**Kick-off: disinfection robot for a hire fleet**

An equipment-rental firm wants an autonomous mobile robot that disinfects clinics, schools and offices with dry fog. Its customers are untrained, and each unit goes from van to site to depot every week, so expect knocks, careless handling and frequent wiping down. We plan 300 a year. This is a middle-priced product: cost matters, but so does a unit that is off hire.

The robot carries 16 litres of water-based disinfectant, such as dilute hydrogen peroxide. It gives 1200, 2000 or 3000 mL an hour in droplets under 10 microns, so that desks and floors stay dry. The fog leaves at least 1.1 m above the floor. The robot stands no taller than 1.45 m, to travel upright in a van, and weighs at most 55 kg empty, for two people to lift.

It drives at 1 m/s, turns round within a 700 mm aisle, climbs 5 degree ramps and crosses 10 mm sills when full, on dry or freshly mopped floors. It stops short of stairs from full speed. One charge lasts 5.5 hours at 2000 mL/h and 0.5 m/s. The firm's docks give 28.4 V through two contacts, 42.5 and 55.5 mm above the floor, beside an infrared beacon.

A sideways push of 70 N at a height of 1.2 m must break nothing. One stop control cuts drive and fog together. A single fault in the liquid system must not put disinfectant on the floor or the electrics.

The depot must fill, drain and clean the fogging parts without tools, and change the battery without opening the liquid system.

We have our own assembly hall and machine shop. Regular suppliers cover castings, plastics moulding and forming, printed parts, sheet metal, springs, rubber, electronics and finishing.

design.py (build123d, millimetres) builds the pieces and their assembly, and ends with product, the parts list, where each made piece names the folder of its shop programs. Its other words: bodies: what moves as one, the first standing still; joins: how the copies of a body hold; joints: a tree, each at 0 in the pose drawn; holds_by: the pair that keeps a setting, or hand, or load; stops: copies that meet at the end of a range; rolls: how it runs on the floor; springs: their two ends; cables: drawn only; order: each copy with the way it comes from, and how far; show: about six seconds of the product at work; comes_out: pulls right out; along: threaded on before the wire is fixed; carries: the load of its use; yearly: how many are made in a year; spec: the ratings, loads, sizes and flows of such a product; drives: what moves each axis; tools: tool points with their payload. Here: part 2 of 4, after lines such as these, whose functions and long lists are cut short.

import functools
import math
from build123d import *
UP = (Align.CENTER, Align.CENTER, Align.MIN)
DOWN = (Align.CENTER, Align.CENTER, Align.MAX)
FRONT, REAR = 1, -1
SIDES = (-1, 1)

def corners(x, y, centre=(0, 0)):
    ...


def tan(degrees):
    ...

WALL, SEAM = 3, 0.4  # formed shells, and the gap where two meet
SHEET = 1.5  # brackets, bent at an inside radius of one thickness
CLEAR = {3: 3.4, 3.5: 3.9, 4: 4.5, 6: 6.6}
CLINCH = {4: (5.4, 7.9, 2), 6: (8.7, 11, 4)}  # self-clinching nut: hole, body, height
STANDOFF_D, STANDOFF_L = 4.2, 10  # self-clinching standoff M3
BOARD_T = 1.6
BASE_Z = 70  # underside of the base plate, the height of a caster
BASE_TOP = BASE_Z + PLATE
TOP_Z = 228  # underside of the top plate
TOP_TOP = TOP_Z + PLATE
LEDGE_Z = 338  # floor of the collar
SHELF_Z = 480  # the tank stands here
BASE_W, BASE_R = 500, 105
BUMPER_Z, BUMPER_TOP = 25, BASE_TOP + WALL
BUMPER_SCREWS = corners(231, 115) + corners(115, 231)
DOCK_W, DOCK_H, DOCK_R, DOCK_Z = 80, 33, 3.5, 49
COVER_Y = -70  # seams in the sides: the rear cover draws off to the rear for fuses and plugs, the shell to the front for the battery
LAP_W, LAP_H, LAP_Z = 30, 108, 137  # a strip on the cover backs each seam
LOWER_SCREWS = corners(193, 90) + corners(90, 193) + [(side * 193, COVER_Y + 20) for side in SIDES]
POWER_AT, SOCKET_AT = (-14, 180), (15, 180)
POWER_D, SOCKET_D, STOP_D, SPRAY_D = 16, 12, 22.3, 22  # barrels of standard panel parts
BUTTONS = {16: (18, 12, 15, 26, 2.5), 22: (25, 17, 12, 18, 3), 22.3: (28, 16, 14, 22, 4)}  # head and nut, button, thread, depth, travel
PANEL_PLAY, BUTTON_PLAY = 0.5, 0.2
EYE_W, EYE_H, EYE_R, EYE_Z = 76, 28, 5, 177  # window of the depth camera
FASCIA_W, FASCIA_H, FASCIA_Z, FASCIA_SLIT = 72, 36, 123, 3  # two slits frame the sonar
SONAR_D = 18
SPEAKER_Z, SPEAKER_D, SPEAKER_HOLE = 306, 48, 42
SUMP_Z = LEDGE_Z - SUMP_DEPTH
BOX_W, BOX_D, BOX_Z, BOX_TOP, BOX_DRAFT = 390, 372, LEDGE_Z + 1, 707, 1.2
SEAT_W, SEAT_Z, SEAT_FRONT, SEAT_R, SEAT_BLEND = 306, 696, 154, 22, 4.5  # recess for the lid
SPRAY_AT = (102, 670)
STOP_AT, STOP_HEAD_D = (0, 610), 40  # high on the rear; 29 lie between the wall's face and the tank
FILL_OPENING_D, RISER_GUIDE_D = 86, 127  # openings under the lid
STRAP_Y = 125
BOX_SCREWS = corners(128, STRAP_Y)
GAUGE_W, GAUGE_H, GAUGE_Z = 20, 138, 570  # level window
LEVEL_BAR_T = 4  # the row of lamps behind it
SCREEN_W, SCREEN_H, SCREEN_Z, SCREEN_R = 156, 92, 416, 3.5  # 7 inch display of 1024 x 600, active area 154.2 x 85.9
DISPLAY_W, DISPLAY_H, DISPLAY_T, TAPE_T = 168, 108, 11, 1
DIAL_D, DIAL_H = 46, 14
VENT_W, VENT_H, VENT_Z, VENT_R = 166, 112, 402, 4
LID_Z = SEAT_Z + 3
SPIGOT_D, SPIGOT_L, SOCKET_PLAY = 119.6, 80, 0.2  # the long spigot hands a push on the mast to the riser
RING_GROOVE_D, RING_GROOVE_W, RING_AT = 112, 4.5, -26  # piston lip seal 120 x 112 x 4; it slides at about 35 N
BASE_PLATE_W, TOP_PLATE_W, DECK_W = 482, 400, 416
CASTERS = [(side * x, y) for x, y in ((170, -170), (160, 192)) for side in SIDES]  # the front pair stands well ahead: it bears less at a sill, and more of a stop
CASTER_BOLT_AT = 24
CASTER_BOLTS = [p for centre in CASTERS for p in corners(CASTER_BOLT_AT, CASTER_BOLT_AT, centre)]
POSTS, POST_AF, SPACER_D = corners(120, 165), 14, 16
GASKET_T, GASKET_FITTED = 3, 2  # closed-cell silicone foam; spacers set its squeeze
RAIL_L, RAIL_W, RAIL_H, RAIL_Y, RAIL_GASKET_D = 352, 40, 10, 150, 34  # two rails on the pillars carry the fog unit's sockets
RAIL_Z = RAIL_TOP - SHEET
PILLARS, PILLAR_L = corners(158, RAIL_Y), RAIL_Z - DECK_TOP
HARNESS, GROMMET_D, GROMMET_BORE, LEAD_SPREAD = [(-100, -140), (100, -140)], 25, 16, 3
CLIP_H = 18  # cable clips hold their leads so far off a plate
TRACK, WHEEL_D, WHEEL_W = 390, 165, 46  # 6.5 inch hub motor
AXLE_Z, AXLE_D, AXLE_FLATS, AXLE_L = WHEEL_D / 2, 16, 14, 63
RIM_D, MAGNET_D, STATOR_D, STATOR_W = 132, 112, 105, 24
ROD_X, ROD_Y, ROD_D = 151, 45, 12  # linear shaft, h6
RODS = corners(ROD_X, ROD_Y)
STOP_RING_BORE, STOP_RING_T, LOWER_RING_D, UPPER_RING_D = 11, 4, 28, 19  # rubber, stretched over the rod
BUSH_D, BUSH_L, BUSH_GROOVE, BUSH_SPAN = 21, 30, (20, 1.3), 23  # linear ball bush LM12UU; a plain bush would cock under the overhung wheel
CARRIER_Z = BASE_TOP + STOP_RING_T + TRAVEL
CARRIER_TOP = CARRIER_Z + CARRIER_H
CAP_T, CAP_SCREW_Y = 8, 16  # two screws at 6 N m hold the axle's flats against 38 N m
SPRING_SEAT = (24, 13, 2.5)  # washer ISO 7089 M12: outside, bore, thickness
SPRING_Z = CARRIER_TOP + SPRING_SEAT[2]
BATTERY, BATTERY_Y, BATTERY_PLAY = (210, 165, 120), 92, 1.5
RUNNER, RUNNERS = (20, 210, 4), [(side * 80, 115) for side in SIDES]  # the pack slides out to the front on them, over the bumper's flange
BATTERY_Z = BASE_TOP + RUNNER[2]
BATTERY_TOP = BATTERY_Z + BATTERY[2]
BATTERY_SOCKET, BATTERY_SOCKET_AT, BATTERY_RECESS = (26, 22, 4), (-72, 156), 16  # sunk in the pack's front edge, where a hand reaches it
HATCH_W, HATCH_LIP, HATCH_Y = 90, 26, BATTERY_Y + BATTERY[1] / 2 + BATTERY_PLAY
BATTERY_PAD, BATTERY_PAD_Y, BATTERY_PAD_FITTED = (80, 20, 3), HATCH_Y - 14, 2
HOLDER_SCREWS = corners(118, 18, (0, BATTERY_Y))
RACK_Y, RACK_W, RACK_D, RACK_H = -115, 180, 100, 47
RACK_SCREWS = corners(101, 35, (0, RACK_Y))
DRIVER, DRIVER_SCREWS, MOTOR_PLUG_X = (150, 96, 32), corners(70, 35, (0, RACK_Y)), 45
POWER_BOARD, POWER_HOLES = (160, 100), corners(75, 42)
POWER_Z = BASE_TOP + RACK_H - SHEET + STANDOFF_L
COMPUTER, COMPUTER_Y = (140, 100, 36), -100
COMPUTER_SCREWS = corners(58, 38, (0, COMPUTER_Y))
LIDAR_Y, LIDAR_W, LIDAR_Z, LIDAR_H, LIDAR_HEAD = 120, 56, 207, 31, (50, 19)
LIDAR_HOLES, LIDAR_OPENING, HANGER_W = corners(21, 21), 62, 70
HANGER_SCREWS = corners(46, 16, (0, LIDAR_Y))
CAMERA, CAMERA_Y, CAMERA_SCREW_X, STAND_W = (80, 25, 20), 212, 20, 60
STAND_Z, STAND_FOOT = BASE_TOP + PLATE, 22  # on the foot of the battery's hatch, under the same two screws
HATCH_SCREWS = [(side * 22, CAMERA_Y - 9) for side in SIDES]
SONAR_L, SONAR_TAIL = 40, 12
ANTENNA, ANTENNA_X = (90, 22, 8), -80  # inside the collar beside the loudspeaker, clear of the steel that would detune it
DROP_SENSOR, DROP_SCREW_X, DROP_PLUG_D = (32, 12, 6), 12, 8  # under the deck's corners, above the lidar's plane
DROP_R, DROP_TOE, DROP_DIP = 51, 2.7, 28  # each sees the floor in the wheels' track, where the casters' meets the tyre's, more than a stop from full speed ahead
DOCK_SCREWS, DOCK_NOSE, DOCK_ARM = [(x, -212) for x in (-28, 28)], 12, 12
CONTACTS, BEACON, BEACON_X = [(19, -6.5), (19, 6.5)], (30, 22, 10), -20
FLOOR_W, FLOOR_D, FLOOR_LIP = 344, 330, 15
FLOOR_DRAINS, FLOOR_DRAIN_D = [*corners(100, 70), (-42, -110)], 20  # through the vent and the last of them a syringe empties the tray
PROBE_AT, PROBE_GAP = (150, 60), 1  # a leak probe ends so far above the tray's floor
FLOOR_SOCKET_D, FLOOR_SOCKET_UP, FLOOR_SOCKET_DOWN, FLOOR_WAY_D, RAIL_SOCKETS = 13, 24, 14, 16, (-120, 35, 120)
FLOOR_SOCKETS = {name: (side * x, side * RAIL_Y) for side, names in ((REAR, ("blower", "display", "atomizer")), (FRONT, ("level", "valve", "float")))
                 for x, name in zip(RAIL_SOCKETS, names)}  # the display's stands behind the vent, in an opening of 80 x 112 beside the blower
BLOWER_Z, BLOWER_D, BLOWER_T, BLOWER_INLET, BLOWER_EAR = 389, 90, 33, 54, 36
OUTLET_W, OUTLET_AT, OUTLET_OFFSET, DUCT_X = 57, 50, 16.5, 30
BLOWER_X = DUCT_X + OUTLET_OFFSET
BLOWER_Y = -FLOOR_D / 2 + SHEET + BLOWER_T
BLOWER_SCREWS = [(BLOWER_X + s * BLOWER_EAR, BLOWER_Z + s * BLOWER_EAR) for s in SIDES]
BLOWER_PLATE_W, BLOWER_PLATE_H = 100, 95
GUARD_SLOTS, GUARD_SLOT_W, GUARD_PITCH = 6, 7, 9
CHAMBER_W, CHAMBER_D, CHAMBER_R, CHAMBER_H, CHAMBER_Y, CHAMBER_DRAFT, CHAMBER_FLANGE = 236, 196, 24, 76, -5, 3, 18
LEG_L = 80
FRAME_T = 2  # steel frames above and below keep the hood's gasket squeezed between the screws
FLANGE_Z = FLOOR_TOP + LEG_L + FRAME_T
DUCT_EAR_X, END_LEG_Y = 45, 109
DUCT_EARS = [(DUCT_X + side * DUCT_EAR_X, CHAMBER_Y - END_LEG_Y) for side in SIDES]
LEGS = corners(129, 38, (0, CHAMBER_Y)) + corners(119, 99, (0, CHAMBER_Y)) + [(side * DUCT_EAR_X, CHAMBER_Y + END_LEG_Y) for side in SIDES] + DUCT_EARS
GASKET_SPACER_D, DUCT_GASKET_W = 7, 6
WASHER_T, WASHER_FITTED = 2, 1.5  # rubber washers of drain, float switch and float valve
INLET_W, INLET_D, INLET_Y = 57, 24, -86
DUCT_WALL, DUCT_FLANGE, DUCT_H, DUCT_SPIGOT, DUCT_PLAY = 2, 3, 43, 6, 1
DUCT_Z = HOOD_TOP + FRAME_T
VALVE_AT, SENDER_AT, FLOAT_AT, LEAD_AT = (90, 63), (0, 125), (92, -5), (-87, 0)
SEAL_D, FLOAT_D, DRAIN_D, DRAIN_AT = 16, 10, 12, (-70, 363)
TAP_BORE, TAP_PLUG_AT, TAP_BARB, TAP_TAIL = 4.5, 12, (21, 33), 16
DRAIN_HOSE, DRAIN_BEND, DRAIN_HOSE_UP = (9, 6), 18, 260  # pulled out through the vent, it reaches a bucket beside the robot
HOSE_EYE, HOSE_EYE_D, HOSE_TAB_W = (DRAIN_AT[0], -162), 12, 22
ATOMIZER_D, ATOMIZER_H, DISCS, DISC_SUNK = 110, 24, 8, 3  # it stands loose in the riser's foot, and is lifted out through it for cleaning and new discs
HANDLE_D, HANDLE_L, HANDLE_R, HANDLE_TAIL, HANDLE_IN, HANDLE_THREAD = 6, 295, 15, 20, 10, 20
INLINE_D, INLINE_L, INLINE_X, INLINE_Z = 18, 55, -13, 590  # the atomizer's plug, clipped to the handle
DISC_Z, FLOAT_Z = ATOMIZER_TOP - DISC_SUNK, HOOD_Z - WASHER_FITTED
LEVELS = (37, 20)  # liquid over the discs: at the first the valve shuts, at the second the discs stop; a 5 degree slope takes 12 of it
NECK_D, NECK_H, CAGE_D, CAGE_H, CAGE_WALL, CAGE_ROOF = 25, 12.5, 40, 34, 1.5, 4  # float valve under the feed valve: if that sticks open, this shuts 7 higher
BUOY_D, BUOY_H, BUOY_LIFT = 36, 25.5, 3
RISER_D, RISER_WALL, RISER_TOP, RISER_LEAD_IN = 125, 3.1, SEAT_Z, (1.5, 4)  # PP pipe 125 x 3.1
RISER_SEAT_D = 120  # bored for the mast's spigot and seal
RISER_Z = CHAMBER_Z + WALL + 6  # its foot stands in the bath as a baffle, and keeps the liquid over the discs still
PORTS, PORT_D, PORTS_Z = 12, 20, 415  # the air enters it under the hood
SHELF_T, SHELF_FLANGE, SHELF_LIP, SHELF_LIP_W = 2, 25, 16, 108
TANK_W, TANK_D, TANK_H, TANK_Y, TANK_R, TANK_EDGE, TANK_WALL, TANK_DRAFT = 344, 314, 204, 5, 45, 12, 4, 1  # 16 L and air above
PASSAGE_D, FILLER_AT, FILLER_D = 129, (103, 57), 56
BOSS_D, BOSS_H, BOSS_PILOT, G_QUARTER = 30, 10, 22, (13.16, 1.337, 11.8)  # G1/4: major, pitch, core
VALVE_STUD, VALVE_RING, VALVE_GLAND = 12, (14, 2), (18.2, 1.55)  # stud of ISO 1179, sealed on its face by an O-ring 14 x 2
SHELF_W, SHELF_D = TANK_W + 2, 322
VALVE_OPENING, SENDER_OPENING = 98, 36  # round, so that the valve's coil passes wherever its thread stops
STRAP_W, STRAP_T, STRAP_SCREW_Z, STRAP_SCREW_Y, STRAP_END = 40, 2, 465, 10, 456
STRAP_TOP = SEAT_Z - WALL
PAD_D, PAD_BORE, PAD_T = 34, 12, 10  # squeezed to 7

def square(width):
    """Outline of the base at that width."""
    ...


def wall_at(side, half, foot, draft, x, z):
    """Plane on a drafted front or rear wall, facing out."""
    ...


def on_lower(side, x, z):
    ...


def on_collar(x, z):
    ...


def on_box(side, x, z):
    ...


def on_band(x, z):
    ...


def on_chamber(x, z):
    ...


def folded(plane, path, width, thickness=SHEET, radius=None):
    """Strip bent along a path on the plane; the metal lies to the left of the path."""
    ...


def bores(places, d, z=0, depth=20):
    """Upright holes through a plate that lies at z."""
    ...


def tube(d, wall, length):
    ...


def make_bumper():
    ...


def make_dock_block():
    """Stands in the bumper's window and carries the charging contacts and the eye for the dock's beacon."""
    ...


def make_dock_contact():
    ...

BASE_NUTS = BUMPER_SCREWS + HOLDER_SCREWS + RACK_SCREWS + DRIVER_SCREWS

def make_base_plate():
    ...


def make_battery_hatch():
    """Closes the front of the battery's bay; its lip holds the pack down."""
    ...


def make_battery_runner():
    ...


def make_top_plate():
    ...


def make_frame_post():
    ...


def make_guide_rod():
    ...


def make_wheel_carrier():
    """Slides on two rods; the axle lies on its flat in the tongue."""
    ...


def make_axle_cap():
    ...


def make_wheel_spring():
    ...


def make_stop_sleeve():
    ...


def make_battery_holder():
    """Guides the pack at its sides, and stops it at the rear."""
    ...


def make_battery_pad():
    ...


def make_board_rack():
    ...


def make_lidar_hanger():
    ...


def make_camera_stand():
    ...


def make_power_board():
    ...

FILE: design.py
# Fog unit

def make_fog_floor():
    """Floor of the fog unit; it drains into the collar's tray. The rear lip rises to carry the blower, and its slots keep fingers from the impeller."""
    y = FLOOR_D / 2
    with BuildPart() as floor:
        add(folded(Plane.YZ, [(-y, FLOOR_LIP), (-y, 0), (y, 0), (y, FLOOR_LIP)], FLOOR_W))
        with BuildSketch(Plane.XZ.offset(y)) as upright:
            with Locations((BLOWER_X, FLOOR_LIP)):
                Rectangle(BLOWER_PLATE_W, BLOWER_PLATE_H - FLOOR_LIP, align=(Align.CENTER, Align.MIN))
            fillet(upright.vertices().group_by(Axis.Y)[-1], 5)
        extrude(amount=-SHEET)
        with BuildSketch(Plane.XZ.offset(y)):
            for k in range(GUARD_SLOTS):
                x = (k - (GUARD_SLOTS - 1) / 2) * GUARD_PITCH
                with Locations((BLOWER_X + x, BLOWER_Z - LEDGE_Z)):
                    SlotOverall(round(math.sqrt(BLOWER_INLET ** 2 - 4 * x ** 2)), GUARD_SLOT_W, rotation=90)
            with Locations(*[(x, z - LEDGE_Z) for x, z in BLOWER_SCREWS]):
                Circle(CLEAR[4] / 2)
        extrude(amount=-SHEET, mode=Mode.SUBTRACT)
        for places, d in ((PILLARS, CLEAR[6]), (LEGS, 4), (FLOOR_SOCKETS.values(), FLOOR_WAY_D), (FLOOR_DRAINS, FLOOR_DRAIN_D), ([PROBE_AT], FLOAT_D + PANEL_PLAY)):
            add(bores(places, d), mode=Mode.SUBTRACT)
    return floor.part


def flange_outline(flange=CHAMBER_FLANGE):
    with BuildSketch() as outline:
        with Locations((0, CHAMBER_Y)):
            RectangleRounded(CHAMBER_W + 2 * flange, CHAMBER_D + 2 * flange, CHAMBER_R + flange)
    return outline.sketch


def chamber_body(inset=0, flange=CHAMBER_FLANGE):
    wall = inset * tan(45 - CHAMBER_DRAFT / 2)
    with BuildPart() as body:
        with BuildSketch(Plane.XY.offset(FLANGE_Z + inset)):
            with Locations((0, CHAMBER_Y)):
                RectangleRounded(CHAMBER_W - 2 * wall, CHAMBER_D - 2 * wall, CHAMBER_R - wall)
        extrude(amount=-CHAMBER_H, taper=CHAMBER_DRAFT)
        fillet(body.edges().group_by(Axis.Z)[0], 8 - inset)
        with BuildSketch(Plane.XY.offset(FLANGE_Z + inset)):
            add(flange_outline(flange))
        extrude(amount=10 - inset)
        fillet(body.faces().filter_by(Plane.XY).sort_by(Axis.Z)[1].inner_wires()[0].edges(), 2 + inset)
    return body.part


def make_fog_chamber():
    with BuildPart() as chamber:
        add(chamber_body())
        add(chamber_body(WALL), mode=Mode.SUBTRACT)
        add(bores(LEGS, CLEAR[4], FLANGE_Z), mode=Mode.SUBTRACT)
        with Locations(on_chamber(*DRAIN_AT)):
            Cylinder((DRAIN_D + PANEL_PLAY) / 2, 4 * WALL, mode=Mode.SUBTRACT)
    return chamber.part


def flange_ring(thickness, hole):
    with BuildPart() as ring:
        with BuildSketch():
            add(flange_outline())
            add(flange_outline(3), mode=Mode.SUBTRACT)
        extrude(amount=thickness)
        add(bores(LEGS, hole), mode=Mode.SUBTRACT)
    return ring.part


def make_hood_gasket():
    return flange_ring(GASKET_T, GASKET_SPACER_D + 0.5)


def make_hood_frame():
    return flange_ring(FRAME_T, CLEAR[4])


def inlet_outline(grown):
    with BuildSketch() as outline:
        with Locations((0, INLET_Y)):
            RectangleRounded(INLET_W + 2 * grown, INLET_D + 2 * grown, 4 + grown)
    return outline.sketch


def make_duct_gasket():
    with BuildPart() as gasket:
        with BuildSketch():
            add(inlet_outline(DUCT_PLAY / 2 + DUCT_GASKET_W))
            add(inlet_outline(DUCT_PLAY / 2), mode=Mode.SUBTRACT)
        extrude(amount=GASKET_T)
    return gasket.part


def make_fog_hood():
    with BuildPart() as hood:
        with BuildSketch():
            add(flange_outline())
            Circle((RISER_D + SEAM) / 2, mode=Mode.SUBTRACT)
            with Locations((DUCT_X, 0)):
                add(inlet_outline(DUCT_PLAY / 2), mode=Mode.SUBTRACT)
        extrude(amount=WALL)
        for places, d in ((LEGS, CLEAR[4]), ([LEAD_AT], SEAL_D), ([VALVE_AT], NECK_D + PANEL_PLAY), ([FLOAT_AT], FLOAT_D + PANEL_PLAY)):
            add(bores(places, d), mode=Mode.SUBTRACT)
    return hood.part


def make_riser():
    length, seat, (wide, long) = RISER_TOP - RISER_Z, RISER_SEAT_D / 2, RISER_LEAD_IN
    with BuildPart() as riser:
        add(tube(RISER_D, RISER_WALL, length))
        with Locations((0, 0, length)):
            Cylinder(seat, SPIGOT_L, align=DOWN, mode=Mode.SUBTRACT)
            Cone(seat, seat + wide, long, align=DOWN, mode=Mode.SUBTRACT)  # lead-in for the seal
        with Locations((0, 0, PORTS_Z - RISER_Z)):
            with PolarLocations(RISER_D / 2, PORTS):
                Cylinder(PORT_D / 2, 4 * RISER_WALL, rotation=(0, 90, 0), mode=Mode.SUBTRACT)
    return riser.part


def make_atomizer_handle():
    with BuildPart() as handle:
        with BuildLine(Plane.XZ):
            Line((0, 0), (0, HANDLE_L))
            CenterArc((HANDLE_R, HANDLE_L), HANDLE_R, 180, -180)
            Line((2 * HANDLE_R, HANDLE_L), (2 * HANDLE_R, HANDLE_L - HANDLE_TAIL))
        with BuildSketch():
            Circle(HANDLE_D / 2)
        sweep()
        chamfer(handle.faces().filter_by(GeomType.PLANE).edges(), 0.5)
    return handle.part


def make_air_duct():
    """Takes the blower's air over the rim and down into the chamber; its rise keeps splashes from the blower."""
    mouth, inner = BLOWER_Z + OUTLET_AT - DUCT_Z, INLET_Y + INLET_D / 2
    rear, front = BLOWER_Y - BLOWER_T, BLOWER_Y

    def passage(inset):
        with BuildPart() as solid:
            with BuildSketch(Plane.YZ) as section:
                Polygon((rear + inset, mouth), (front - inset, mouth), (front - inset, mouth + 6 + inset), (inner - INLET_D + inset, mouth + 6 + inset), (inner - INLET_D + inset, 0),
                        (inner - inset, 0), (inner - inset, DUCT_H - inset), (rear + inset, DUCT_H - inset), align=None)
                fillet(section.vertices().group_by(Axis.Y)[-1], 20 - inset)
            extrude(amount=INLET_W / 2 - inset, both=True)
            with BuildSketch():
                add(inlet_outline(-inset))
            extrude(amount=-DUCT_SPIGOT)
        return solid.part

    with BuildPart() as duct:
        add(passage(0))
        with BuildSketch():  # flange, under two of the hood's screws
            add(inlet_outline(DUCT_PLAY / 2 + DUCT_GASKET_W))
            with Locations((0, DUCT_EARS[0][1])):
                SlotCenterToCenter(2 * DUCT_EAR_X, 14)
                Rectangle(INLET_W + DUCT_PLAY + 2 * DUCT_GASKET_W, INLET_Y - DUCT_EARS[0][1], align=(Align.CENTER, Align.MIN))
            with Locations(*[(x - DUCT_X, y) for x, y in DUCT_EARS]):
                Circle(CLEAR[4] / 2, mode=Mode.SUBTRACT)
        extrude(amount=DUCT_FLANGE)
        with BuildSketch(Plane.XY.offset(mouth + DUCT_WALL)):  # socket over the blower's outlet
            with Locations((0, (rear + front) / 2)):
                Rectangle(OUTLET_W + 2 * DUCT_WALL + DUCT_PLAY, BLOWER_T + 2 * DUCT_WALL + DUCT_PLAY)
        extrude(amount=-DUCT_WALL - 5)
        with Locations((0, (rear + front) / 2, mouth)):
            Box(OUTLET_W + DUCT_PLAY, BLOWER_T + DUCT_PLAY, 5, align=DOWN, mode=Mode.SUBTRACT)
        add(passage(DUCT_WALL), mode=Mode.SUBTRACT)
    return duct.part


STRAP_SCREWS = [(side, y + k * STRAP_SCREW_Y) for side in SIDES for y in (-STRAP_Y, STRAP_Y) for k in SIDES]


def make_tank_shelf():
    """Flanges down at the sides take the straps; lips up at front and rear cradle the tank."""
    x, t = SHELF_W / 2 - SHELF_T, SHELF_T
    rear, front = TANK_Y - TANK_D / 2 - 1 - t, TANK_Y + TANK_D / 2 + 1 + t
    with BuildPart() as shelf:
        add(folded(Plane.XZ, [(-x, t - SHELF_FLANGE), (-x, 0), (x, 0), (x, t - SHELF_FLANGE)], SHELF_D, t))
        with BuildSketch():
            with Locations((0, rear + 4 * t)):
                Rectangle(SHELF_LIP_W + 4 * t, SHELF_D, align=(Align.CENTER, Align.MAX))
        extrude(amount=t, mode=Mode.SUBTRACT)
        add(folded(Plane.YZ, [(rear, SHELF_LIP), (rear, 0), (front, 0), (front, SHELF_LIP)], SHELF_LIP_W, t))
        with BuildSketch():  # tab for the drain hose
            with Locations((HOSE_EYE[0], HOSE_EYE[1] + HOSE_TAB_W / 2)):
                SlotCenterToCenter(HOSE_TAB_W, HOSE_TAB_W, rotation=90)
        extrude(amount=t)
        with BuildSketch():  # one opening for riser and valve
            Circle((RISER_D + 3) / 2)
            SlotCenterPoint(Vector(VALVE_AT) / 2, VALVE_AT, VALVE_OPENING)
        extrude(amount=t, mode=Mode.SUBTRACT)
        for places, d in (([SENDER_AT], SENDER_OPENING), ([HOSE_EYE], HOSE_EYE_D), (PILLARS, CLEAR[6])):
            add(bores(places, d), mode=Mode.SUBTRACT)
        with Locations(*[Location((side * x, y, STRAP_SCREW_Z - SHELF_Z + t), (0, 90, 0)) for side, y in STRAP_SCREWS]):
            Cylinder(CLINCH[4][0] / 2, 10, mode=Mode.SUBTRACT)
    return shelf.part


def tank_body(inset=0):
    """Drafted both ways from its middle, with the passage for the riser."""
    half = TANK_H / 2 - inset
    with BuildPart() as body:
        with BuildSketch():
            with Locations((0, TANK_Y)):
                RectangleRounded(TANK_W - 2 * inset, TANK_D - 2 * inset, TANK_R - inset)
            Circle(PASSAGE_D / 2 + inset, mode=Mode.SUBTRACT)
        extrude(amount=half, taper=TANK_DRAFT)
        top = body.faces().sort_by(Axis.Z)[-1]
        fillet(top.edges(), TANK_EDGE - inset)
        mirror(about=Plane.XY)
    return body.part


def make_tank():
    with BuildPart() as tank:
        add(tank_body())
        add(tank_body(TANK_WALL), mode=Mode.SUBTRACT)
        add(bores([FILLER_AT], FILLER_D, TANK_H / 2), mode=Mode.SUBTRACT)
        add(bores([VALVE_AT, SENDER_AT], BOSS_PILOT + 0.2, -TANK_H / 2), mode=Mode.SUBTRACT)
    return tank.part


def make_outlet_boss():
    with BuildPart() as boss:
        Cylinder(BOSS_D / 2, BOSS_H, align=DOWN)
        Cylinder(BOSS_PILOT / 2, TANK_WALL, align=UP)
        Hole(G_QUARTER[0] / 2)
        with Locations((0, 0, -BOSS_H)):
            Cylinder(VALVE_GLAND[0] / 2, VALVE_GLAND[1], align=UP, mode=Mode.SUBTRACT)
    return boss.part


def make_tank_strap():
    x, top = SHELF_W / 2, STRAP_TOP - STRAP_T - STRAP_END
    with BuildPart() as strap:
        add(folded(Plane.XZ, [(-x, 0), (-x, top), (x, top), (x, 0)], STRAP_W, STRAP_T))
        add(bores([(across, 0) for across, y in BOX_SCREWS if y > 0], CLINCH[4][0], top), mode=Mode.SUBTRACT)
        with Locations(*[Location((0, side * STRAP_SCREW_Y, STRAP_SCREW_Z - STRAP_END), (0, 90, 0)) for side in SIDES]):
            Cylinder(CLEAR[4] / 2, BOX_W, mode=Mode.SUBTRACT)
    return strap.part


def make_strap_pad():
    with BuildPart() as pad:
        Cylinder(PAD_D / 2, PAD_T, align=DOWN)
        Hole(PAD_BORE / 2)
    return pad.part


# Bought: hub motor with its axis along z and its outer side up

HUB_BEARING, HUB_BEARING_AT = (15, 32, 9), (-21, 9)  # 6002-2RS
HUB_COVER_Z = -WHEEL_W / 2 + 2


def make_hub_stator():
    with BuildPart() as stator:
        with BuildSketch(Plane.XZ):
            Polygon((0, -AXLE_L), (AXLE_D / 2, -AXLE_L), (AXLE_D / 2, -24), (7.45, -24), (7.45, -11.9), (11, -11.9), (11, -3), (36, -3), (36, 3), (11, 3), (11, 8.9), (7.45, 8.9), (7.45, 17.5), (0, 17.5), align=None)
        revolve()
        with BuildSketch(Plane.XY.offset(-STATOR_W / 2)):  # 27 slots
            Circle(STATOR_D / 2)
            Circle(35, mode=Mode.SUBTRACT)
            with PolarLocations(STATOR_D / 2 - 5, 27):
                Rectangle(12, 5, mode=Mode.SUBTRACT)
        extrude(amount=STATOR_W)
        with Locations(*[(side * (AXLE_FLATS / 2 + 2), 0, -AXLE_L) for side in SIDES]):
            Box(4, AXLE_D, AXLE_L - 29, align=UP, mode=Mode.SUBTRACT)
        with Locations((0, 0, -AXLE_L)):  # the leads leave through the axle
            Cylinder(4, AXLE_L - 8, align=UP, mode=Mode.SUBTRACT)
    return stator.part


def make_hub_rotor():
    rim, bore, seat, out = RIM_D / 2, MAGNET_D / 2, HUB_BEARING[1] / 2, WHEEL_W / 2 - 2
    with BuildPart() as rotor:
        with BuildSketch(Plane.XZ):
            Polygon((0, out), (0, 18), (seat, 18), (seat, 9), (seat + 4, 9), (seat + 8, 17), (bore, 17), (bore, HUB_COVER_Z + 4), (rim, HUB_COVER_Z + 4), (rim, out), align=None)
        revolve()
    return rotor.part


def make_hub_magnets():
    with BuildPart() as magnets:
        add(tube(MAGNET_D, 2.5, STATOR_W))
        with PolarLocations(MAGNET_D / 2 - 2.5, 30):
            Box(3, 1.2, STATOR_W, align=UP, mode=Mode.SUBTRACT)
    return magnets.part


def make_hub_cover():
    rim, seat, z = RIM_D / 2, HUB_BEARING[1] / 2, HUB_COVER_Z
    with BuildPart() as cover:
        with BuildSketch(Plane.XZ):
            Polygon((8.5, z), (8.5, z - 2.5), (seat + 2, z - 2.5), (seat + 6, z), (rim, z), (rim, z + 4), (seat + 7, z + 4), (seat + 4, z + 9), (seat, z + 9), (seat, z), align=None)
        revolve()
        with Locations((0, 0, z)):
            with PolarLocations(rim - 5.5, 6):  # screw heads
                Cylinder(3.5, 1.2, align=DOWN)
    return cover.part


def make_hub_bearing():
    bore, outside, width = HUB_BEARING
    return tube(outside, (outside - bore) / 2, width)


def make_tyre():
    with BuildPart() as tyre:
        Cylinder(WHEEL_D / 2, WHEEL_W)
        fillet(tyre.edges().filter_by(GeomType.CIRCLE), 8)
        Hole(RIM_D / 2)
        for z in (-7, 7):
            with Locations((0, 0, z - 1)):
                add(tube(WHEEL_D + 2, 3, 2), mode=Mode.SUBTRACT)
    return tyre.part


# Bought: swivel caster, plate 60 x 60, wheel 50 x 20

CASTER_D, CASTER_W, CASTER_PLATE, CASTER_T, CASTER_TRAIL, CASTER_HUB, CASTER_RACE = 50, 20, 60, 2, 23, 25, 40
CASTER_AXLE = Location((-CASTER_TRAIL, 0, CASTER_D / 2 - BASE_Z), (90, 0, 0))


def make_caster_plate():
    with BuildPart() as top:
        with BuildSketch():
            RectangleRounded(CASTER_PLATE, CASTER_PLATE, 5)
            with GridLocations(2 * CASTER_BOLT_AT, 2 * CASTER_BOLT_AT, 2, 2):
                Circle(3.1, mode=Mode.SUBTRACT)
        extrude(amount=-CASTER_T)
        with BuildSketch(Plane.XZ):  # upper ball race and king pin
            Polygon((0, -2), (0, -14), (3.6, -14), (5.8, -12.2), (4, -12.2), (4, -5.6), (18.4, -5.6), (14.4, -2), align=None)
        revolve()
    return top.part


def make_caster_fork():
    top, axle = -10, CASTER_D / 2 - BASE_Z
    with BuildPart() as fork:
        with BuildSketch(Plane.YZ):
            with Locations((0, top - BASE_Z)):
                RectangleRounded(CASTER_HUB + 2 * CASTER_T, 2 * BASE_Z, 5)
                RectangleRounded(CASTER_HUB, 2 * BASE_Z - 2 * CASTER_T, 3, mode=Mode.SUBTRACT)
        extrude(amount=2 * CASTER_D, both=True)
        with BuildSketch(Plane.XZ):
            Polygon((CASTER_RACE / 2, top), (-CASTER_RACE / 2, top), (-CASTER_TRAIL - 8, axle), (-CASTER_TRAIL - 4, axle - 8), (-CASTER_TRAIL + 5, axle - 8), (CASTER_RACE / 2, top - 8), align=None)
        extrude(amount=CASTER_D, both=True, mode=Mode.INTERSECT)
        with Locations((0, 0, top)):  # lower ball race
            Cone(CASTER_RACE / 2, 18.4, 4, align=UP)
            Cylinder(4.1, 24, mode=Mode.SUBTRACT)
        with Locations(CASTER_AXLE):
            Cylinder(3, CASTER_HUB + 2 * CASTER_T)
            with Locations((0, 0, CASTER_HUB / 2 + CASTER_T + 1.5), (0, 0, -CASTER_HUB / 2 - CASTER_T - 1.5)):
                Cylinder(5, 3)
    return fork.part


def make_caster_wheel():
    with BuildPart() as wheel:
        with Locations(CASTER_AXLE):
            Cylinder(CASTER_D / 2, CASTER_W)
        fillet(wheel.edges().filter_by(GeomType.CIRCLE), 3)
        with Locations(CASTER_AXLE):
            Cylinder(7.4, CASTER_HUB - 0.4)
            Hole(3.1)
    return wheel.part


# Bought: electrics and sensors

def case(size, edge=3):
    with BuildPart() as housing:
        with BuildSketch():
            RectangleRounded(size[0], size[1], edge)
        extrude(amount=size[2])
    return housing.part


def make_battery():
    (x, y), (width, depth, height) = BATTERY_SOCKET_AT, BATTERY_SOCKET
    with BuildPart() as pack:
        add(case(BATTERY, 8))
        with Locations((x, y - BATTERY_Y, BATTERY[2] - BATTERY_RECESS)):
            Box(width + 16, BATTERY[1] - 2 * (y - BATTERY_Y), BATTERY_RECESS, align=UP, mode=Mode.SUBTRACT)
            Box(width, depth, height, align=UP)
        with BuildSketch(Plane.YZ):  # grip to draw it out by
            with Locations((BATTERY[1] / 2, BATTERY[2] / 2)):
                Polygon((0, 0), (0, 22), (-3, 22), (-3, 36), (-18, 36), (-18, 0), align=None)
        extrude(amount=40, both=True, mode=Mode.SUBTRACT)
    return pack.part


def make_motor_driver():
    length, depth, height = DRIVER
    with BuildPart() as driver:
        add(case((length, depth, 3)))
        add(case((length - 24, depth, height - 6)))
        with Locations((0, 0, height - 6)):
            with GridLocations(10, 0, 12, 1):
                Box(2, depth, 6, align=UP)
        add(bores([(x, y - RACK_Y) for x, y in DRIVER_SCREWS], CLEAR[4]), mode=Mode.SUBTRACT)
        with Locations(*[(x, depth / 2, CLIP_H) for x in (-MOTOR_PLUG_X, 0, 22, MOTOR_PLUG_X)]):
            Box(18, 12, 11)  # plugs: left motor, supply, bus, right motor
        with Locations((0, -depth / 2, CLIP_H)):
            Box(18, 12, 11)  # plug of the stop input
    return driver.part


def make_computer():
    length, depth, height = COMPUTER
    with BuildPart() as computer:
        add(case(COMPUTER, 6))
        with GridLocations(10, 0, 11, 1):
            Box(5, depth, 6, align=UP, mode=Mode.SUBTRACT)
        add(bores([(x, y - COMPUTER_Y) for x, y in COMPUTER_SCREWS], 4, height), mode=Mode.SUBTRACT)
    return computer.part


def make_lidar_base():
    with BuildPart() as base:
        add(case((LIDAR_W, LIDAR_W, LIDAR_H), 6))
        add(bores(LIDAR_HOLES, 3, depth=16), mode=Mode.SUBTRACT)
        add(bores([(0, 0)], 20.2, LIDAR_H, 16), mode=Mode.SUBTRACT)
    return base.part


def make_lidar_head():
    d, height = LIDAR_HEAD
    with BuildPart() as head:
        with Locations((0, 0, 0.3)):
            Cylinder(d / 2, height, align=UP)
            fillet(head.edges().sort_by(Axis.Z)[-1], 3)
            Cylinder(10, 8, align=DOWN)
        with Locations(*[Location((x, d / 2, height / 2), (90, 0, 0)) for x in (-8, 8)]):
            Cylinder(5, 12, mode=Mode.SUBTRACT)  # sender and receiver
    return head.part


def make_depth_camera():
    with BuildPart() as camera:
        add(case(CAMERA, 6))
        add(bores([(side * CAMERA_SCREW_X, 0) for side in SIDES], 3, depth=16), mode=Mode.SUBTRACT)
        add(bores([(-26, 0), (0, 0), (26, 0)], 10, CAMERA[2], 2), mode=Mode.SUBTRACT)
    return camera.part


def make_drop_sensor():
    width, depth, height = DROP_SENSOR
    with BuildPart() as sensor:
        with BuildSketch(Plane.YZ):  # the window's face looks down
            Polygon((-depth / 2, 0), (-depth / 2, -height), (depth / 2 - height * tan(DROP_DIP), -height), (depth / 2, 0), align=None)
        extrude(amount=width / 2, both=True)
        Cylinder(DROP_PLUG_D / 2, 8, align=UP)
        add(bores([(side * DROP_SCREW_X, 0) for side in SIDES], 3), mode=Mode.SUBTRACT)
        with Locations(*[Location((x, (depth - height * tan(DROP_DIP)) / 2, -height / 2), (-90 - DROP_DIP, 0, 0)) for x in (-4, 4)]):
            Cylinder(2, 1, mode=Mode.SUBTRACT)  # sender and receiver
    return sensor.part


def make_sonar():
    with BuildPart() as sonar:
        with Locations((0, 0, -SONAR_TAIL)):
            Cylinder(SONAR_D / 2, SONAR_L, align=UP)
        with Locations((0, 0, SONAR_L - SONAR_TAIL)):
            Cylinder(SONAR_D / 2 - 2, 0.5, align=DOWN, mode=Mode.SUBTRACT)  # diaphragm
    return sonar.part


def make_beacon_eye():
    return case(BEACON, 1)

def make_display():
    with BuildPart() as display:
        add(case((DISPLAY_W, DISPLAY_H, DISPLAY_T), 2))
        with BuildSketch(Plane.XY.offset(DISPLAY_T)):  # cover glass, flush with the shell
            RectangleRounded(SCREEN_W - 1, SCREEN_H - 1, SCREEN_R)
        extrude(amount=TAPE_T + WALL)
    return display.part


def make_level_bar():
    return case((GAUGE_W, GAUGE_H, LEVEL_BAR_T), 2)


def make_dial_base():
    with BuildPart() as base:
        Cylinder(DIAL_D / 2 - 2, 2, align=UP)
        Cylinder(9, DIAL_H, align=UP)
    return base.part


def make_dial_ring():
    with BuildPart() as ring:
        with Locations((0, 0, 2.2)):
            Cylinder(DIAL_D / 2, DIAL_H - 2.2, align=UP)
        fillet(ring.edges().sort_by(Axis.Z)[-1], 3)
        Hole(9.1)
    return ring.part


LOUDSPEAKER_H = 5.5


def make_loudspeaker():
    with BuildPart() as speaker:
        Cylinder(18, 3.7, align=DOWN)
        Cylinder(8, LOUDSPEAKER_H, align=DOWN)
        Cone(6, 15.6, 2, align=DOWN, mode=Mode.SUBTRACT)
    return speaker.part


def make_light_strip():
    with BuildPart() as strip:
        with BuildSketch():
            add(square(DECK_W - 2))
            add(square(DECK_W - 10), mode=Mode.SUBTRACT)
        extrude(amount=10)
    return strip.part


def make_antenna():
    return case(ANTENNA, 6)


def button_body(d):
    head, button, threaded, depth, travel = BUTTONS[d]
    with BuildPart() as body:
        Cylinder(head / 2, 2, align=UP)
        chamfer(body.edges().sort_by(Axis.Z)[-1], 0.8)
        Cylinder(d / 2, threaded, align=DOWN)
        Cylinder(d / 2 - 1, depth, align=DOWN)
        with Locations((0, 0, -travel - 0.6)):
            Cylinder(button / 2 + 0.1, 9, align=UP, mode=Mode.SUBTRACT)
    return body.part


def button_cap(d):
    with BuildPart() as cap:
        with Locations((0, 0, -0.5)):
            Cylinder(BUTTONS[d][1] / 2, 2.8, align=UP)
        fillet(cap.edges().sort_by(Axis.Z)[-1], 0.5)
    return cap.part


def make_stop_head():
    """Mushroom that stays clear of its ring when it is struck."""
    stem, travel = BUTTONS[STOP_D][1], BUTTONS[STOP_D][4]
    with BuildPart() as head:
        with Locations((0, 0, -0.5)):
            Cylinder(stem / 2, travel + 5, align=UP)
        with Locations((0, 0, travel + 3)):
            Cylinder(STOP_HEAD_D / 2, 12, align=UP)
        fillet(head.edges().sort_by(Axis.Z)[-1], 5)
    return head.part


def panel_nut(d, behind):
    flats = BUTTONS[d][0] if d in BUTTONS else d + 3
    with BuildPart() as nut:
        with BuildSketch(Plane.XY.offset(-behind)):
            RegularPolygon(flats / 2, 6, major_radius=False)
            Circle(d / 2, mode=Mode.SUBTRACT)
        extrude(amount=-3)
    return nut.part


def make_charge_socket():
    with BuildPart() as socket:
        Cylinder(SOCKET_D / 2 + 1.5, 2, align=UP)
        Cylinder(SOCKET_D / 2, 16, align=DOWN)
        Cylinder(SOCKET_D / 2 - 1.5, 22, align=DOWN)
        with Locations((0, 0, 2)):
            Cylinder(4, 10, align=DOWN, mode=Mode.SUBTRACT)
            Cylinder(1.25, 10, align=DOWN)
    return socket.part


# Bought: fog unit

def make_blower_housing():
    def scroll(inset):
        with BuildSketch() as outline:
            Circle(BLOWER_D / 2 - inset)
            with Locations((-OUTLET_OFFSET, 0)):
                Rectangle(OUTLET_W - 2 * inset, OUTLET_AT + inset, align=(Align.CENTER, Align.MIN))
        return outline.sketch

    ears = [(side * BLOWER_EAR, side * BLOWER_EAR) for side in SIDES]
    with BuildPart() as housing:
        extrude(scroll(0), amount=BLOWER_T)
        with BuildSketch(Plane.XY.offset(BLOWER_T)):
            SlotCenterToCenter(2 * math.sqrt(2) * BLOWER_EAR, 11, rotation=45)
        extrude(amount=-12)
        with BuildSketch(Plane.XY.offset(2)):
            add(scroll(2))
        extrude(amount=BLOWER_T - 4, mode=Mode.SUBTRACT)
        add(bores([(0, 0)], BLOWER_INLET, BLOWER_T), mode=Mode.SUBTRACT)
        add(bores(ears, 4, BLOWER_T), mode=Mode.SUBTRACT)
        Cylinder(12, 14, align=UP)  # motor
    return housing.part


def make_blower_impeller():
    with BuildPart() as impeller:
        with Locations((0, 0, 3)):
            Cylinder(37, 1.5, align=UP)
            Cylinder(15, 14, align=UP)
            with PolarLocations(32, 18):
                Box(9, 1.2, BLOWER_T - 7, align=UP, rotation=(0, 0, 25))
        Cylinder(12.1, 14.2, align=UP, mode=Mode.SUBTRACT)
    return impeller.part


def make_atomizer():
    with BuildPart() as atomizer:
        Cylinder(ATOMIZER_D / 2, ATOMIZER_H, align=UP)
        fillet(atomizer.edges().filter_by(GeomType.CIRCLE), 1.5)
        with Locations((0, 0, ATOMIZER_H)):
            with PolarLocations(40, DISCS):
                Cylinder(13, 2, align=UP)  # screwed ring over each disc
                Cylinder(10, 2 * DISC_SUNK, mode=Mode.SUBTRACT)
            Cylinder(HANDLE_D / 2, HANDLE_IN + 3, align=DOWN, mode=Mode.SUBTRACT)
    return atomizer.part


def make_atomizer_plug():
    with BuildPart() as plug:
        with Locations((INLINE_X, 0)):
            Cylinder(INLINE_D / 2, INLINE_L, align=UP)
        with BuildSketch():  # clip
            Circle(HANDLE_D / 2 + 1.5)
            Circle(HANDLE_D / 2, mode=Mode.SUBTRACT)
            Rectangle(HANDLE_D, HANDLE_D - 1, align=(Align.MIN, Align.CENTER), mode=Mode.SUBTRACT)
        extrude(amount=12)
    return plug.part


VALVE_H, VALVE_SPOUT, VALVE_COIL, VALVE_BORE, SENDER_L = 26, 17, 46, 4, 45


def make_feed_valve():
    with BuildPart() as valve:
        Cylinder(4.5, VALVE_H + VALVE_SPOUT, align=DOWN)
        chamfer(valve.edges().sort_by(Axis.Z)[0], 5, 2)  # the tip finds its grommet
        Box(28, 28, VALVE_H, align=DOWN)
        Cylinder(G_QUARTER[0] / 2, VALVE_STUD, align=UP)
        with Locations(Location((0, 0, -VALVE_H / 2), (-90, 0, 0))):
            Cylinder(12, VALVE_COIL, align=UP)
        Hole(VALVE_BORE / 2)
    return valve.part


def make_float_valve():
    """Its neck takes the feed valve's spout; the seat is in the roof of the float's cage."""
    with BuildPart() as valve:
        Cylinder(NECK_D / 2, NECK_H, align=UP)
        Cylinder(SEAL_D / 2, NECK_H, align=UP, mode=Mode.SUBTRACT)
        Cylinder(SEAL_D / 2 + 2.6, NECK_H - WALL, align=UP, mode=Mode.SUBTRACT)
        Cylinder(CAGE_D / 2, CAGE_H, align=DOWN)
        with Locations((0, 0, -CAGE_ROOF)):
            Cylinder(CAGE_D / 2 - CAGE_WALL, BUOY_H + BUOY_LIFT, align=DOWN, mode=Mode.SUBTRACT)
            with PolarLocations(CAGE_D / 2, 4):
                Box(8, 14, BUOY_H + BUOY_LIFT, align=DOWN, mode=Mode.SUBTRACT)
        Hole(VALVE_BORE / 2)
    return valve.part


def make_valve_float():
    with BuildPart() as buoy:
        Cylinder(BUOY_D / 2, BUOY_H - 1.5, align=UP)
        Cylinder(4, BUOY_H, align=UP)  # rubber pad that shuts the seat
    return buoy.part


def make_leak_probe():
    with BuildPart() as probe:
        Cylinder(FLOAT_D / 2, 12, align=UP)
        Cylinder(9, 4, align=DOWN)
        with GridLocations(8, 0, 2, 1):
            Cylinder(1, LEDGE_Z - SUMP_Z - PROBE_GAP, align=DOWN)  # electrodes
    return probe.part


def make_level_sender():
    with BuildPart() as sender:
        with BuildSketch():
            RegularPolygon(12, 6, major_radius=False)
        extrude(amount=-10)
        Cylinder(11, SENDER_L, align=DOWN)
        Cylinder(G_QUARTER[0] / 2, VALVE_STUD, align=UP)
        Cylinder(2, VALVE_STUD, align=UP, mode=Mode.SUBTRACT)
    return sender.part


def make_float_switch():
    with BuildPart() as switch:
        Cylinder(FLOAT_D / 2, 12, align=UP)
        Cylinder(9, 4, align=DOWN)
        Cylinder(4, 48, align=DOWN)
        with Locations(*[(0, 0, DISC_Z + level - FLOAT_Z) for level in LEVELS]):
            Cylinder(11, 12)
    return switch.part


def make_drain_body():
    with BuildPart() as body:
        Cylinder(10, 3, align=UP)
        Cylinder(DRAIN_D / 2, 10, align=DOWN)
        Cylinder(4, TAP_TAIL, align=DOWN)
        Cylinder(5, TAP_BARB[0], align=UP)
        Cylinder(DRAIN_HOSE[1] / 2 + 0.3, TAP_BARB[1], align=UP)
        with Locations((0, 0, TAP_PLUG_AT)):
            Box(14, 14, 14)
        Hole(TAP_BORE / 2)
        with Locations(Location((0, -5, TAP_PLUG_AT), (-90, 0, 0))):
            Cylinder(5.05, 20, align=UP, mode=Mode.SUBTRACT)
    return body.part


def make_drain_plug():
    with BuildPart() as plug:
        with Locations(Location((0, -4.95, TAP_PLUG_AT), (-90, 0, 0))):
            Cylinder(5, 16, align=UP)
        with Locations((0, 15, TAP_PLUG_AT)):
            Box(22, 8, 5)
        with Locations(Location((0, 0, TAP_PLUG_AT), (0, 90, 0))):
            Hole(TAP_BORE / 2)
    return plug.part


def make_drain_elbow():
    """Dips to 2 mm above the chamber's floor; the hanging hose siphons through it."""
    leg = Location((0, 0, -TAP_TAIL - 5), (90, 0, 0))
    with BuildPart() as elbow:
        with Locations((0, 0, -10.5)):
            Cylinder(6, 16, align=DOWN)
        with Locations(leg):
            Cylinder(4, 13.5, align=UP)
            Cylinder(TAP_BORE / 2, 14, align=UP, mode=Mode.SUBTRACT)
        Cylinder(4, TAP_TAIL, align=DOWN, mode=Mode.SUBTRACT)
        Cylinder(TAP_BORE / 2 + 0.25, TAP_TAIL + 8, align=DOWN, mode=Mode.SUBTRACT)
    return elbow.part


def make_drain_hose():
    """Stowed: it turns up from the tap and stands in an eye of the shelf."""
    turn = on_chamber(*DRAIN_AT).origin.Y - WASHER_FITTED - HOSE_EYE[1]
    with BuildPart() as hose:
        with BuildLine(Plane.YZ):
            FilletPolyline((0, TAP_BARB[0]), (0, turn), (DRAIN_HOSE_UP, turn - DRAIN_HOSE_UP * tan(CHAMBER_DRAFT)), radius=DRAIN_BEND)
        with BuildSketch(Plane.XY.offset(TAP_BARB[0])):
            Circle(DRAIN_HOSE[0] / 2)
            Circle(DRAIN_HOSE[1] / 2, mode=Mode.SUBTRACT)
        sweep()
    return hose.part


def ear_clamp(hose):
    with BuildPart() as clamp:
        Cylinder(hose / 2 + 0.4, 6, align=UP)
        with Locations((hose / 2 + 1, 0)):
            Box(3, 4, 6, align=UP)
        Hole(hose / 2 - 0.1)
    return clamp.part


def make_floor_socket():
    """Its flange and seal lie under the rail, its nut on it, and its mouth above the fog floor."""
    with BuildPart() as socket:
        Cylinder(9.5, 4, align=UP)
        Cylinder(6, FLOOR_SOCKET_DOWN, align=UP)
        Cylinder(FLOOR_SOCKET_D / 2, FLOOR_SOCKET_UP, align=DOWN)
    return socket.part


def make_filler_seal():
    """Clips on the rim of the shell's opening; its lip lies on the tank round the filler."""
    rim, tank = FILL_OPENING_D / 2, SHELF_Z + TANK_H - SEAT_Z - 0.3
    with BuildPart() as seal:
        with BuildSketch(Plane.XZ):
            Polygon((rim - 1.5, 1.5), (rim + 3, 1.5), (rim + 3, 0), (rim, 0), (rim, -WALL), (rim + 3, -WALL), (rim + 3, -WALL - 1.5), (rim, -WALL - 1.5),
                    (rim - 5.5, tank), (rim - 7, tank), (rim - 1.5, -WALL - 1.5), align=None)
        revolve()
    return seal.part


def make_foot_seal():
    heel, lip = RING_GROOVE_D / 2, RISER_SEAT_D / 2 + 0.25
    with BuildPart() as seal:
        with BuildSketch(Plane.XZ):
            Polygon((heel, 2), (heel, -2), (heel + 1.2, -2), (heel + 1.7, 0.6), (lip - 0.9, -2), (lip, -1.6), (heel + 2.8, 2), align=None)
        revolve()
    return seal.part


def make_filler_cap():
    with BuildPart() as cap:
        Cylinder(FILLER_D / 2 + 5, 3, align=UP)
        Box(40, 6, 11, align=UP)
        Cylinder(FILLER_D / 2 + 0.5, 14, align=DOWN)
        with Locations((0, 0, -TANK_WALL - 0.5)):  # bead, under the tank's wall
            Cone(FILLER_D / 2 + 0.5, FILLER_D / 2 + 1.3, 3, align=DOWN)
        Cylinder(FILLER_D / 2 - 4, 14, align=DOWN, mode=Mode.SUBTRACT)
        with Locations((0, 14)):
            Hole(1)  # vent
    return cap.part


def make_chamber_leg():
    with BuildPart() as leg:
        with BuildSketch():
            RegularPolygon(3.5, 6, major_radius=False)
        extrude(amount=LEG_L)
        for z in (0, LEG_L):
            add(bores([(0, 0)], 4, z, 24), mode=Mode.SUBTRACT)
    return leg.part


# Bought: standard parts

def button_screw(d, length):
    """ISO 7380"""
    head, key = {3: 5.7, 4: 7.6, 6: 10.5}[d] / 2, {3: 2, 4: 2.5, 6: 4}[d]
    with BuildPart() as screw:
        with BuildSketch(Plane.XZ):
            Polygon((0, -length), (d / 2 - 0.4, -length), (d / 2, 0.4 - length), (d / 2, 0), (head, 0), (head, 0.1 * d), (0.8 * head, 0.35 * d), (0.42 * head, 0.55 * d), (0, 0.55 * d), align=None)
        revolve()
        with BuildSketch(Plane.XY.offset(0.55 * d)):
            RegularPolygon(key / 2, 6, major_radius=False)
        extrude(amount=-0.33 * d, mode=Mode.SUBTRACT)
    return screw.part


def cap_screw(length):
    """ISO 4762 M6"""
    with BuildPart() as screw:
        Cylinder(5, 6, align=UP)
        Cylinder(3, length, align=DOWN)
        with BuildSketch(Plane.XY.offset(6)):
            RegularPolygon(2.5, 6, major_radius=False)
        extrude(amount=-3.3, mode=Mode.SUBTRACT)
    return screw.part


def hexagon_bolt(length):
    """ISO 4017 M6"""
    with BuildPart() as bolt:
        with BuildSketch():
            RegularPolygon(5, 6, major_radius=False)
        extrude(amount=4)
        Cylinder(3, length, align=DOWN)
    return bolt.part


def make_shell_screw():
    """ISO 10644 M4 x 12"""
    with BuildPart() as bolt:
        with BuildSketch():
            RegularPolygon(3.5, 6, major_radius=False)
        extrude(amount=3.6)
        Cylinder(4.5, 0.8, align=UP)  # captive washer
        Cylinder(2, 11.2, align=DOWN)
    return bolt.part


def make_handle_nut():
    """ISO 4032 M6"""
    with BuildPart() as nut:
        with BuildSketch():
            RegularPolygon(5, 6, major_radius=False)
            Circle(3, mode=Mode.SUBTRACT)
        extrude(amount=5.2)
    return nut.part


def tapping_screw(length):
    with BuildPart() as screw:
        with BuildSketch(Plane.XZ):
            Polygon((0, -length), (0.35, -length), (1.75, 2.8 - length), (1.75, 0), (3.3, 0), (3.3, 1.7), (2.25, 2.9), (0, 2.9), align=None)
        revolve()
    return screw.part


def clinch_nut(d):
    hole, body, height = CLINCH[d]
    with BuildPart() as nut:
        Cylinder(body / 2, height, align=UP)
        Cylinder(hole / 2, 0.9, align=DOWN)
        Hole(d / 2)
    return nut.part


def pin(d, length, align):
    with BuildPart() as rod:
        Cylinder(d / 2, length, align=align)
    return rod.part


def grommet(hole, bore, panel):
    with BuildPart() as ring:
        with Locations((0, 0, 1), (0, 0, -panel - 1)):
            Cylinder(hole / 2 + 2.5, 2)
        fillet(ring.edges(), 0.8)
        Cylinder(hole / 2, panel, align=DOWN)
        Hole(bore / 2)
        fillet([e for e in ring.edges().filter_by(GeomType.CIRCLE) if math.isclose(e.radius, bore / 2)], 0.4)
    return ring.part


def make_guide_bush():
    (root, width), seal = BUSH_GROOVE, 0.03 * BUSH_D
    with BuildPart() as bush:
        Cylinder(BUSH_D / 2, BUSH_L, align=UP)
        chamfer(bush.edges().filter_by(GeomType.CIRCLE), 0.02 * BUSH_D)
        with Locations((0, 0, (BUSH_L - BUSH_SPAN) / 2), (0, 0, (BUSH_L + BUSH_SPAN) / 2 - width)):
            Cylinder(BUSH_D, width, align=UP, mode=Mode.SUBTRACT)
            Cylinder(root / 2, width, align=UP)
        with Locations((0, 0, 0), (0, 0, BUSH_L - seal)):  # the end seals lie a little inside the sleeve
            Cylinder(0.3 * BUSH_D + 0.2 * ROD_D, seal, align=UP, mode=Mode.SUBTRACT)
        Hole(ROD_D / 2 + 0.02)
    return bush.part


def washer(d, bore, thickness):
    return tube(d, (d - bore) / 2, thickness)


def o_ring(bore, cord):
    with BuildPart() as ring:
        Torus((bore + cord) / 2, cord / 2)
    return ring.part


def cable_clip(height):
    with BuildPart() as clip:
        Box(16, 16, 1.5, align=UP)
        Cylinder(2, height, align=UP)
        with Locations(Location((0, 0, height), (90, 0, 0))):
            Cylinder(4.5, 5)
            Cylinder(3.2, 5, mode=Mode.SUBTRACT)
    return clip.part


def make_lid_foot():
    with BuildPart() as foot:
        Cone(4.2, 5, LID_Z - SEAT_Z, align=DOWN)
    return foot.part


# Places

FLIP = Rot(180, 0, 0)
HUBS = [Pos(side * TRACK / 2, 0, AXLE_Z) * Rot(0, side * 90, 0) for side in SIDES]
CARRIERS = [Pos(side * ROD_X, 0, CARRIER_Z) for side in SIDES]
CASTER_PLACES = [Pos(x, y, BASE_Z) * Rot(0, 0, 90) for x, y in CASTERS]
DOCK = Pos(0, -BASE_W / 2, DOCK_Z) * Rot(90, 0, 0)
POWER, SOCKET = (on_lower(REAR, *place) for place in (POWER_AT, SOCKET_AT))
STOP, SPRAY, SCREEN, VENT = on_box(REAR, *STOP_AT), on_band(*SPRAY_AT), on_box(FRONT, 0, SCREEN_Z), on_box(REAR, 0, VENT_Z)
SPEAKER, DRAIN = on_collar(0, SPEAKER_Z), on_chamber(*DRAIN_AT)
BLOWER = Pos(BLOWER_X, BLOWER_Y, BLOWER_Z) * Rot(90, 0, 0)
ANTENNA_SEAT = on_collar(ANTENNA_X, SPEAKER_Z).offset(-WALL)
VALVE_Z = SHELF_Z - BOSS_H
CAMERA_LEAD_X, SONAR_LEAD_X, SPEAKER_LEAD_X, DROP_LEAD_X = 62, 80, HARNESS[0][0] + LEAD_SPREAD, 180
TOP_CLIPS = [(x, y) for x in (CAMERA_LEAD_X, SONAR_LEAD_X) for y in (60, 162)]
DECK_CLIPS = [(SPEAKER_LEAD_X, y) for y in (-50, 80)] + [(side * DROP_LEAD_X, 0) for side in SIDES]
TAP, FLOAT_VALVE = DRAIN.offset(WASHER_FITTED), Pos(*VALVE_AT, FLOAT_Z)
SONAR = Pos(0, CAMERA_Y, FASCIA_Z) * Rot(-90, 0, 0)
LAPS = [Rot(0, 0, -90 * side) * on_lower(FRONT, -side * COVER_Y, LAP_Z).offset(-2 * WALL).location for side in SIDES]
RAILS = [Pos(0, side * RAIL_Y, RAIL_Z) * Rot(0, 0, 90 - 90 * side) for side in SIDES]
RAIL_GASKETS = sorted([*PILLARS, *FLOOR_SOCKETS.values()], key=lambda place: place[1])
SOCKET_PLACES = [Pos(x, y, RAIL_Z) * FLIP for x, y in FLOOR_SOCKETS.values()]
BOX_LEAD_Z, SPRAY_LEAD_Z, BOX_CLIP_H = 440, 475, 6  # the leads of display, spray and stop button lie along the box's wall, and go on and off with it
LEFT_WALL = [Plane(Rot(0, 0, 90) * wall_at(FRONT, BOX_W / 2, BOX_Z, BOX_DRAFT, y, BOX_LEAD_Z).location) for y in (120, -120)]
DISPLAY_CLIPS = [wall.offset(-WALL).location * FLIP * Rot(0, 0, 90) for wall in (on_box(FRONT, -130, BOX_LEAD_Z), *LEFT_WALL, on_box(REAR, -130, BOX_LEAD_Z))]
SPRAY_CLIPS = [on_box(REAR, x, z).offset(-WALL).location * FLIP * Rot(0, 0, turn) for x, z, turn in ((SPRAY_AT[0], 580, 0), (SPRAY_AT[0], 505, 0), (10, SPRAY_LEAD_Z, 90), (STOP_AT[0], 545, 0))]  # the last holds the stop button's lead


def at(places, z, piece, turn=Rot()):
    return [Pos(x, y, z) * turn * piece for x, y in places]


def rear(x, y, z):
    """Place that faces the rear."""
    return Pos(x, y, z) * Rot(90, 0, 0)


if __name__ == "__main__":
    m4x8, m4x10, m4x20, m4x25 = (button_screw(4, length) for length in (8, 10, 20, 25))
    m3x6, m3x10, m6x10, m6x16 = button_screw(3, 6), button_screw(3, 10), button_screw(6, 10), button_screw(6, 16)
    bush, nut_m4, box_clip, floor_socket, floor_nut = make_guide_bush(), clinch_nut(4), cable_clip(BOX_CLIP_H), make_floor_socket(), panel_nut(FLOOR_SOCKET_D, SHEET)
    standoff, clip = tube(STANDOFF_D, (STANDOFF_D - 3) / 2, STANDOFF_L), cable_clip(CLIP_H)
    gasket_spacer, gasket_sunk = tube(GASKET_SPACER_D, (GASKET_SPACER_D - 4.3) / 2, GASKET_FITTED), (GASKET_T - GASKET_FITTED) / 2
    stator, rotor, magnets, cover, bearing, tyre = make_hub_stator(), make_hub_rotor(), make_hub_magnets(), make_hub_cover(), make_hub_bearing(), make_tyre()
    caster_plate, caster_fork, caster_wheel = make_caster_plate(), make_caster_fork(), make_caster_wheel()
    carrier, cap, cap_bolt, contact = make_wheel_carrier(), make_axle_cap(), cap_screw(20), make_dock_contact()
    drop_sensor, hood_frame = make_drop_sensor(), make_hood_frame()
    cap_z, straps = AXLE_Z - AXLE_FLATS / 2 - CAP_T, [(0, -STRAP_Y), (0, STRAP_Y)]
    assembly = Compound(children=[
        Pos(0, 0, BASE_Z) * make_base_plate(),  # Base plate-1
        *at(CASTER_BOLTS, BASE_TOP, clinch_nut(6)),  # Caster nut
        *at(BASE_NUTS, BASE_Z, nut_m4, FLIP),  # Base nut
        *at(HATCH_SCREWS, BASE_Z, nut_m4, FLIP),  # Hatch nut
        *at([(side * MOTOR_PLUG_X, -45) for side in SIDES], BASE_TOP, clip),  # Base clip
        *[place * caster_plate for place in CASTER_PLACES],  # Caster plate
        *[place * caster_fork for place in CASTER_PLACES],  # Caster fork
        *[place * caster_wheel for place in CASTER_PLACES],  # Caster wheel
        *at(CASTER_BOLTS, BASE_Z - CASTER_T, m6x10, FLIP),  # Caster screw
        *at(POSTS, BASE_TOP, make_frame_post()),  # Frame post
        *at(RODS, BASE_TOP, make_guide_rod()),  # Guide rod
        *at(POSTS + RODS, BASE_Z, m6x16, FLIP),  # Base screw
        *at(RODS, BASE_TOP, washer(LOWER_RING_D, STOP_RING_BORE, STOP_RING_T)),  # Lower stop ring
        *[place * carrier for place in CARRIERS],  # Wheel carrier
        *at(RODS, CARRIER_TOP - BUSH_L, bush),  # Upper bush
        *at(RODS, CARRIER_Z, bush),  # Lower bush
        *[place * stator for place in HUBS],  # Hub stator
        *[place * rotor for place in HUBS],  # Hub rotor
        *[place * Pos(0, 0, -STATOR_W / 2) * magnets for place in HUBS],  # Hub magnets
        *[place * cover for place in HUBS],  # Hub cover
        *[place * Pos(0, 0, z) * bearing for z in HUB_BEARING_AT for place in HUBS],  # Hub bearing
        *[place * tyre for place in HUBS],  # Tyre
        *at([(side * ROD_X, 0) for side in SIDES], cap_z, cap),  # Axle cap
        *at(corners(ROD_X, CAP_SCREW_Y), cap_z, cap_bolt, FLIP),  # Axle screw
        *at(RODS, CARRIER_TOP, washer(*SPRING_SEAT)),  # Spring seat
        *at(RODS, SPRING_Z, make_stop_sleeve()),  # Stop sleeve
        *at(RODS, TOP_Z - STOP_RING_T, washer(UPPER_RING_D, STOP_RING_BORE, STOP_RING_T)),  # Upper stop ring
        *at(RODS, SPRING_Z, make_wheel_spring()),  # Wheel spring
        Pos() * make_bumper(),  # Bumper-1
        *at(BUMPER_SCREWS, BUMPER_TOP, m4x10),  # Bumper screw
        DOCK * make_dock_block(),  # Dock block-1
        *[DOCK * Pos(x, y) * contact for x, y in CONTACTS],  # Dock contact
        DOCK * Pos(BEACON_X, 0, -BEACON[2]) * make_beacon_eye(),  # Beacon eye-1
        *at(DOCK_SCREWS, BASE_TOP, tapping_screw(13)),  # Dock screw
        *at(RUNNERS, BASE_TOP, make_battery_runner()),  # Battery runner
        Pos(0, BATTERY_Y, BATTERY_Z) * make_battery(),  # Battery-1
        Pos(0, HATCH_Y, BASE_TOP) * make_battery_hatch(),  # Battery hatch-1
        *at(HATCH_SCREWS, STAND_Z + SHEET, m4x10),  # Hatch screw
        Pos(0, BATTERY_PAD_Y, BATTERY_TOP + BATTERY_PAD_FITTED) * make_battery_pad(),  # Battery pad-1
        Pos(0, BATTERY_Y, BASE_TOP) * make_battery_holder(),  # Battery holder-1
        Pos(0, RACK_Y, BASE_TOP) * make_motor_driver(),  # Motor driver-1
        *at(DRIVER_SCREWS, BASE_TOP + 3, m4x10),  # Driver screw
        Pos(0, RACK_Y, BASE_TOP) * make_board_rack(),  # Board rack-1
        *at([(x, y + RACK_Y) for x, y in POWER_HOLES], POWER_Z - STANDOFF_L, standoff),  # Rack standoff
        Pos(0, RACK_Y, POWER_Z) * make_power_board(),  # Power board-1
        *at([(x, y + RACK_Y) for x, y in POWER_HOLES], POWER_Z + BOARD_T, m3x6),  # Power board screw
        Pos(0, CAMERA_Y, STAND_Z) * make_camera_stand(),  # Camera stand-1
        Pos(0, CAMERA_Y, EYE_Z) * Rot(-90, 0, 0) * make_depth_camera(),  # Depth camera-1
        *[rear(side * CAMERA_SCREW_X, CAMERA_Y - SHEET, EYE_Z) * m3x6 for side in SIDES],  # Camera screw
        SONAR * make_sonar(),  # Sonar-1
        *[SONAR * Pos(0, 0, z) * panel_nut(SONAR_D, 0) for z in (3, -SHEET)],  # Sonar nut
        *at(HOLDER_SCREWS + RACK_SCREWS, BASE_TOP + SHEET, m4x8),  # Bracket screw
        Pos(0, 0, TOP_Z) * make_top_plate(),  # Top plate-1
        *at(LOWER_SCREWS, TOP_Z, nut_m4, FLIP),  # Shell nut
        *at(HANGER_SCREWS, TOP_TOP, nut_m4),  # Hanger nut
        *at(TOP_CLIPS, TOP_Z, clip, FLIP),  # Top clip
        *at(RODS, TOP_TOP, button_screw(6, 20)),  # Rod screw
        Pos(0, COMPUTER_Y, TOP_Z - COMPUTER[2]) * make_computer(),  # Computer-1
        *at(COMPUTER_SCREWS, TOP_TOP, m4x10),  # Computer screw
        Pos(0, LIDAR_Y, TOP_Z) * FLIP * make_lidar_hanger(),  # Lidar hanger-1
        *at(HANGER_SCREWS, TOP_Z - SHEET, m4x8, FLIP),  # Hanger screw
        Pos(0, LIDAR_Y, LIDAR_Z) * make_lidar_base(),  # Lidar base-1
        Pos(0, LIDAR_Y, LIDAR_Z + LIDAR_H) * make_lidar_head(),  # Lidar head-1
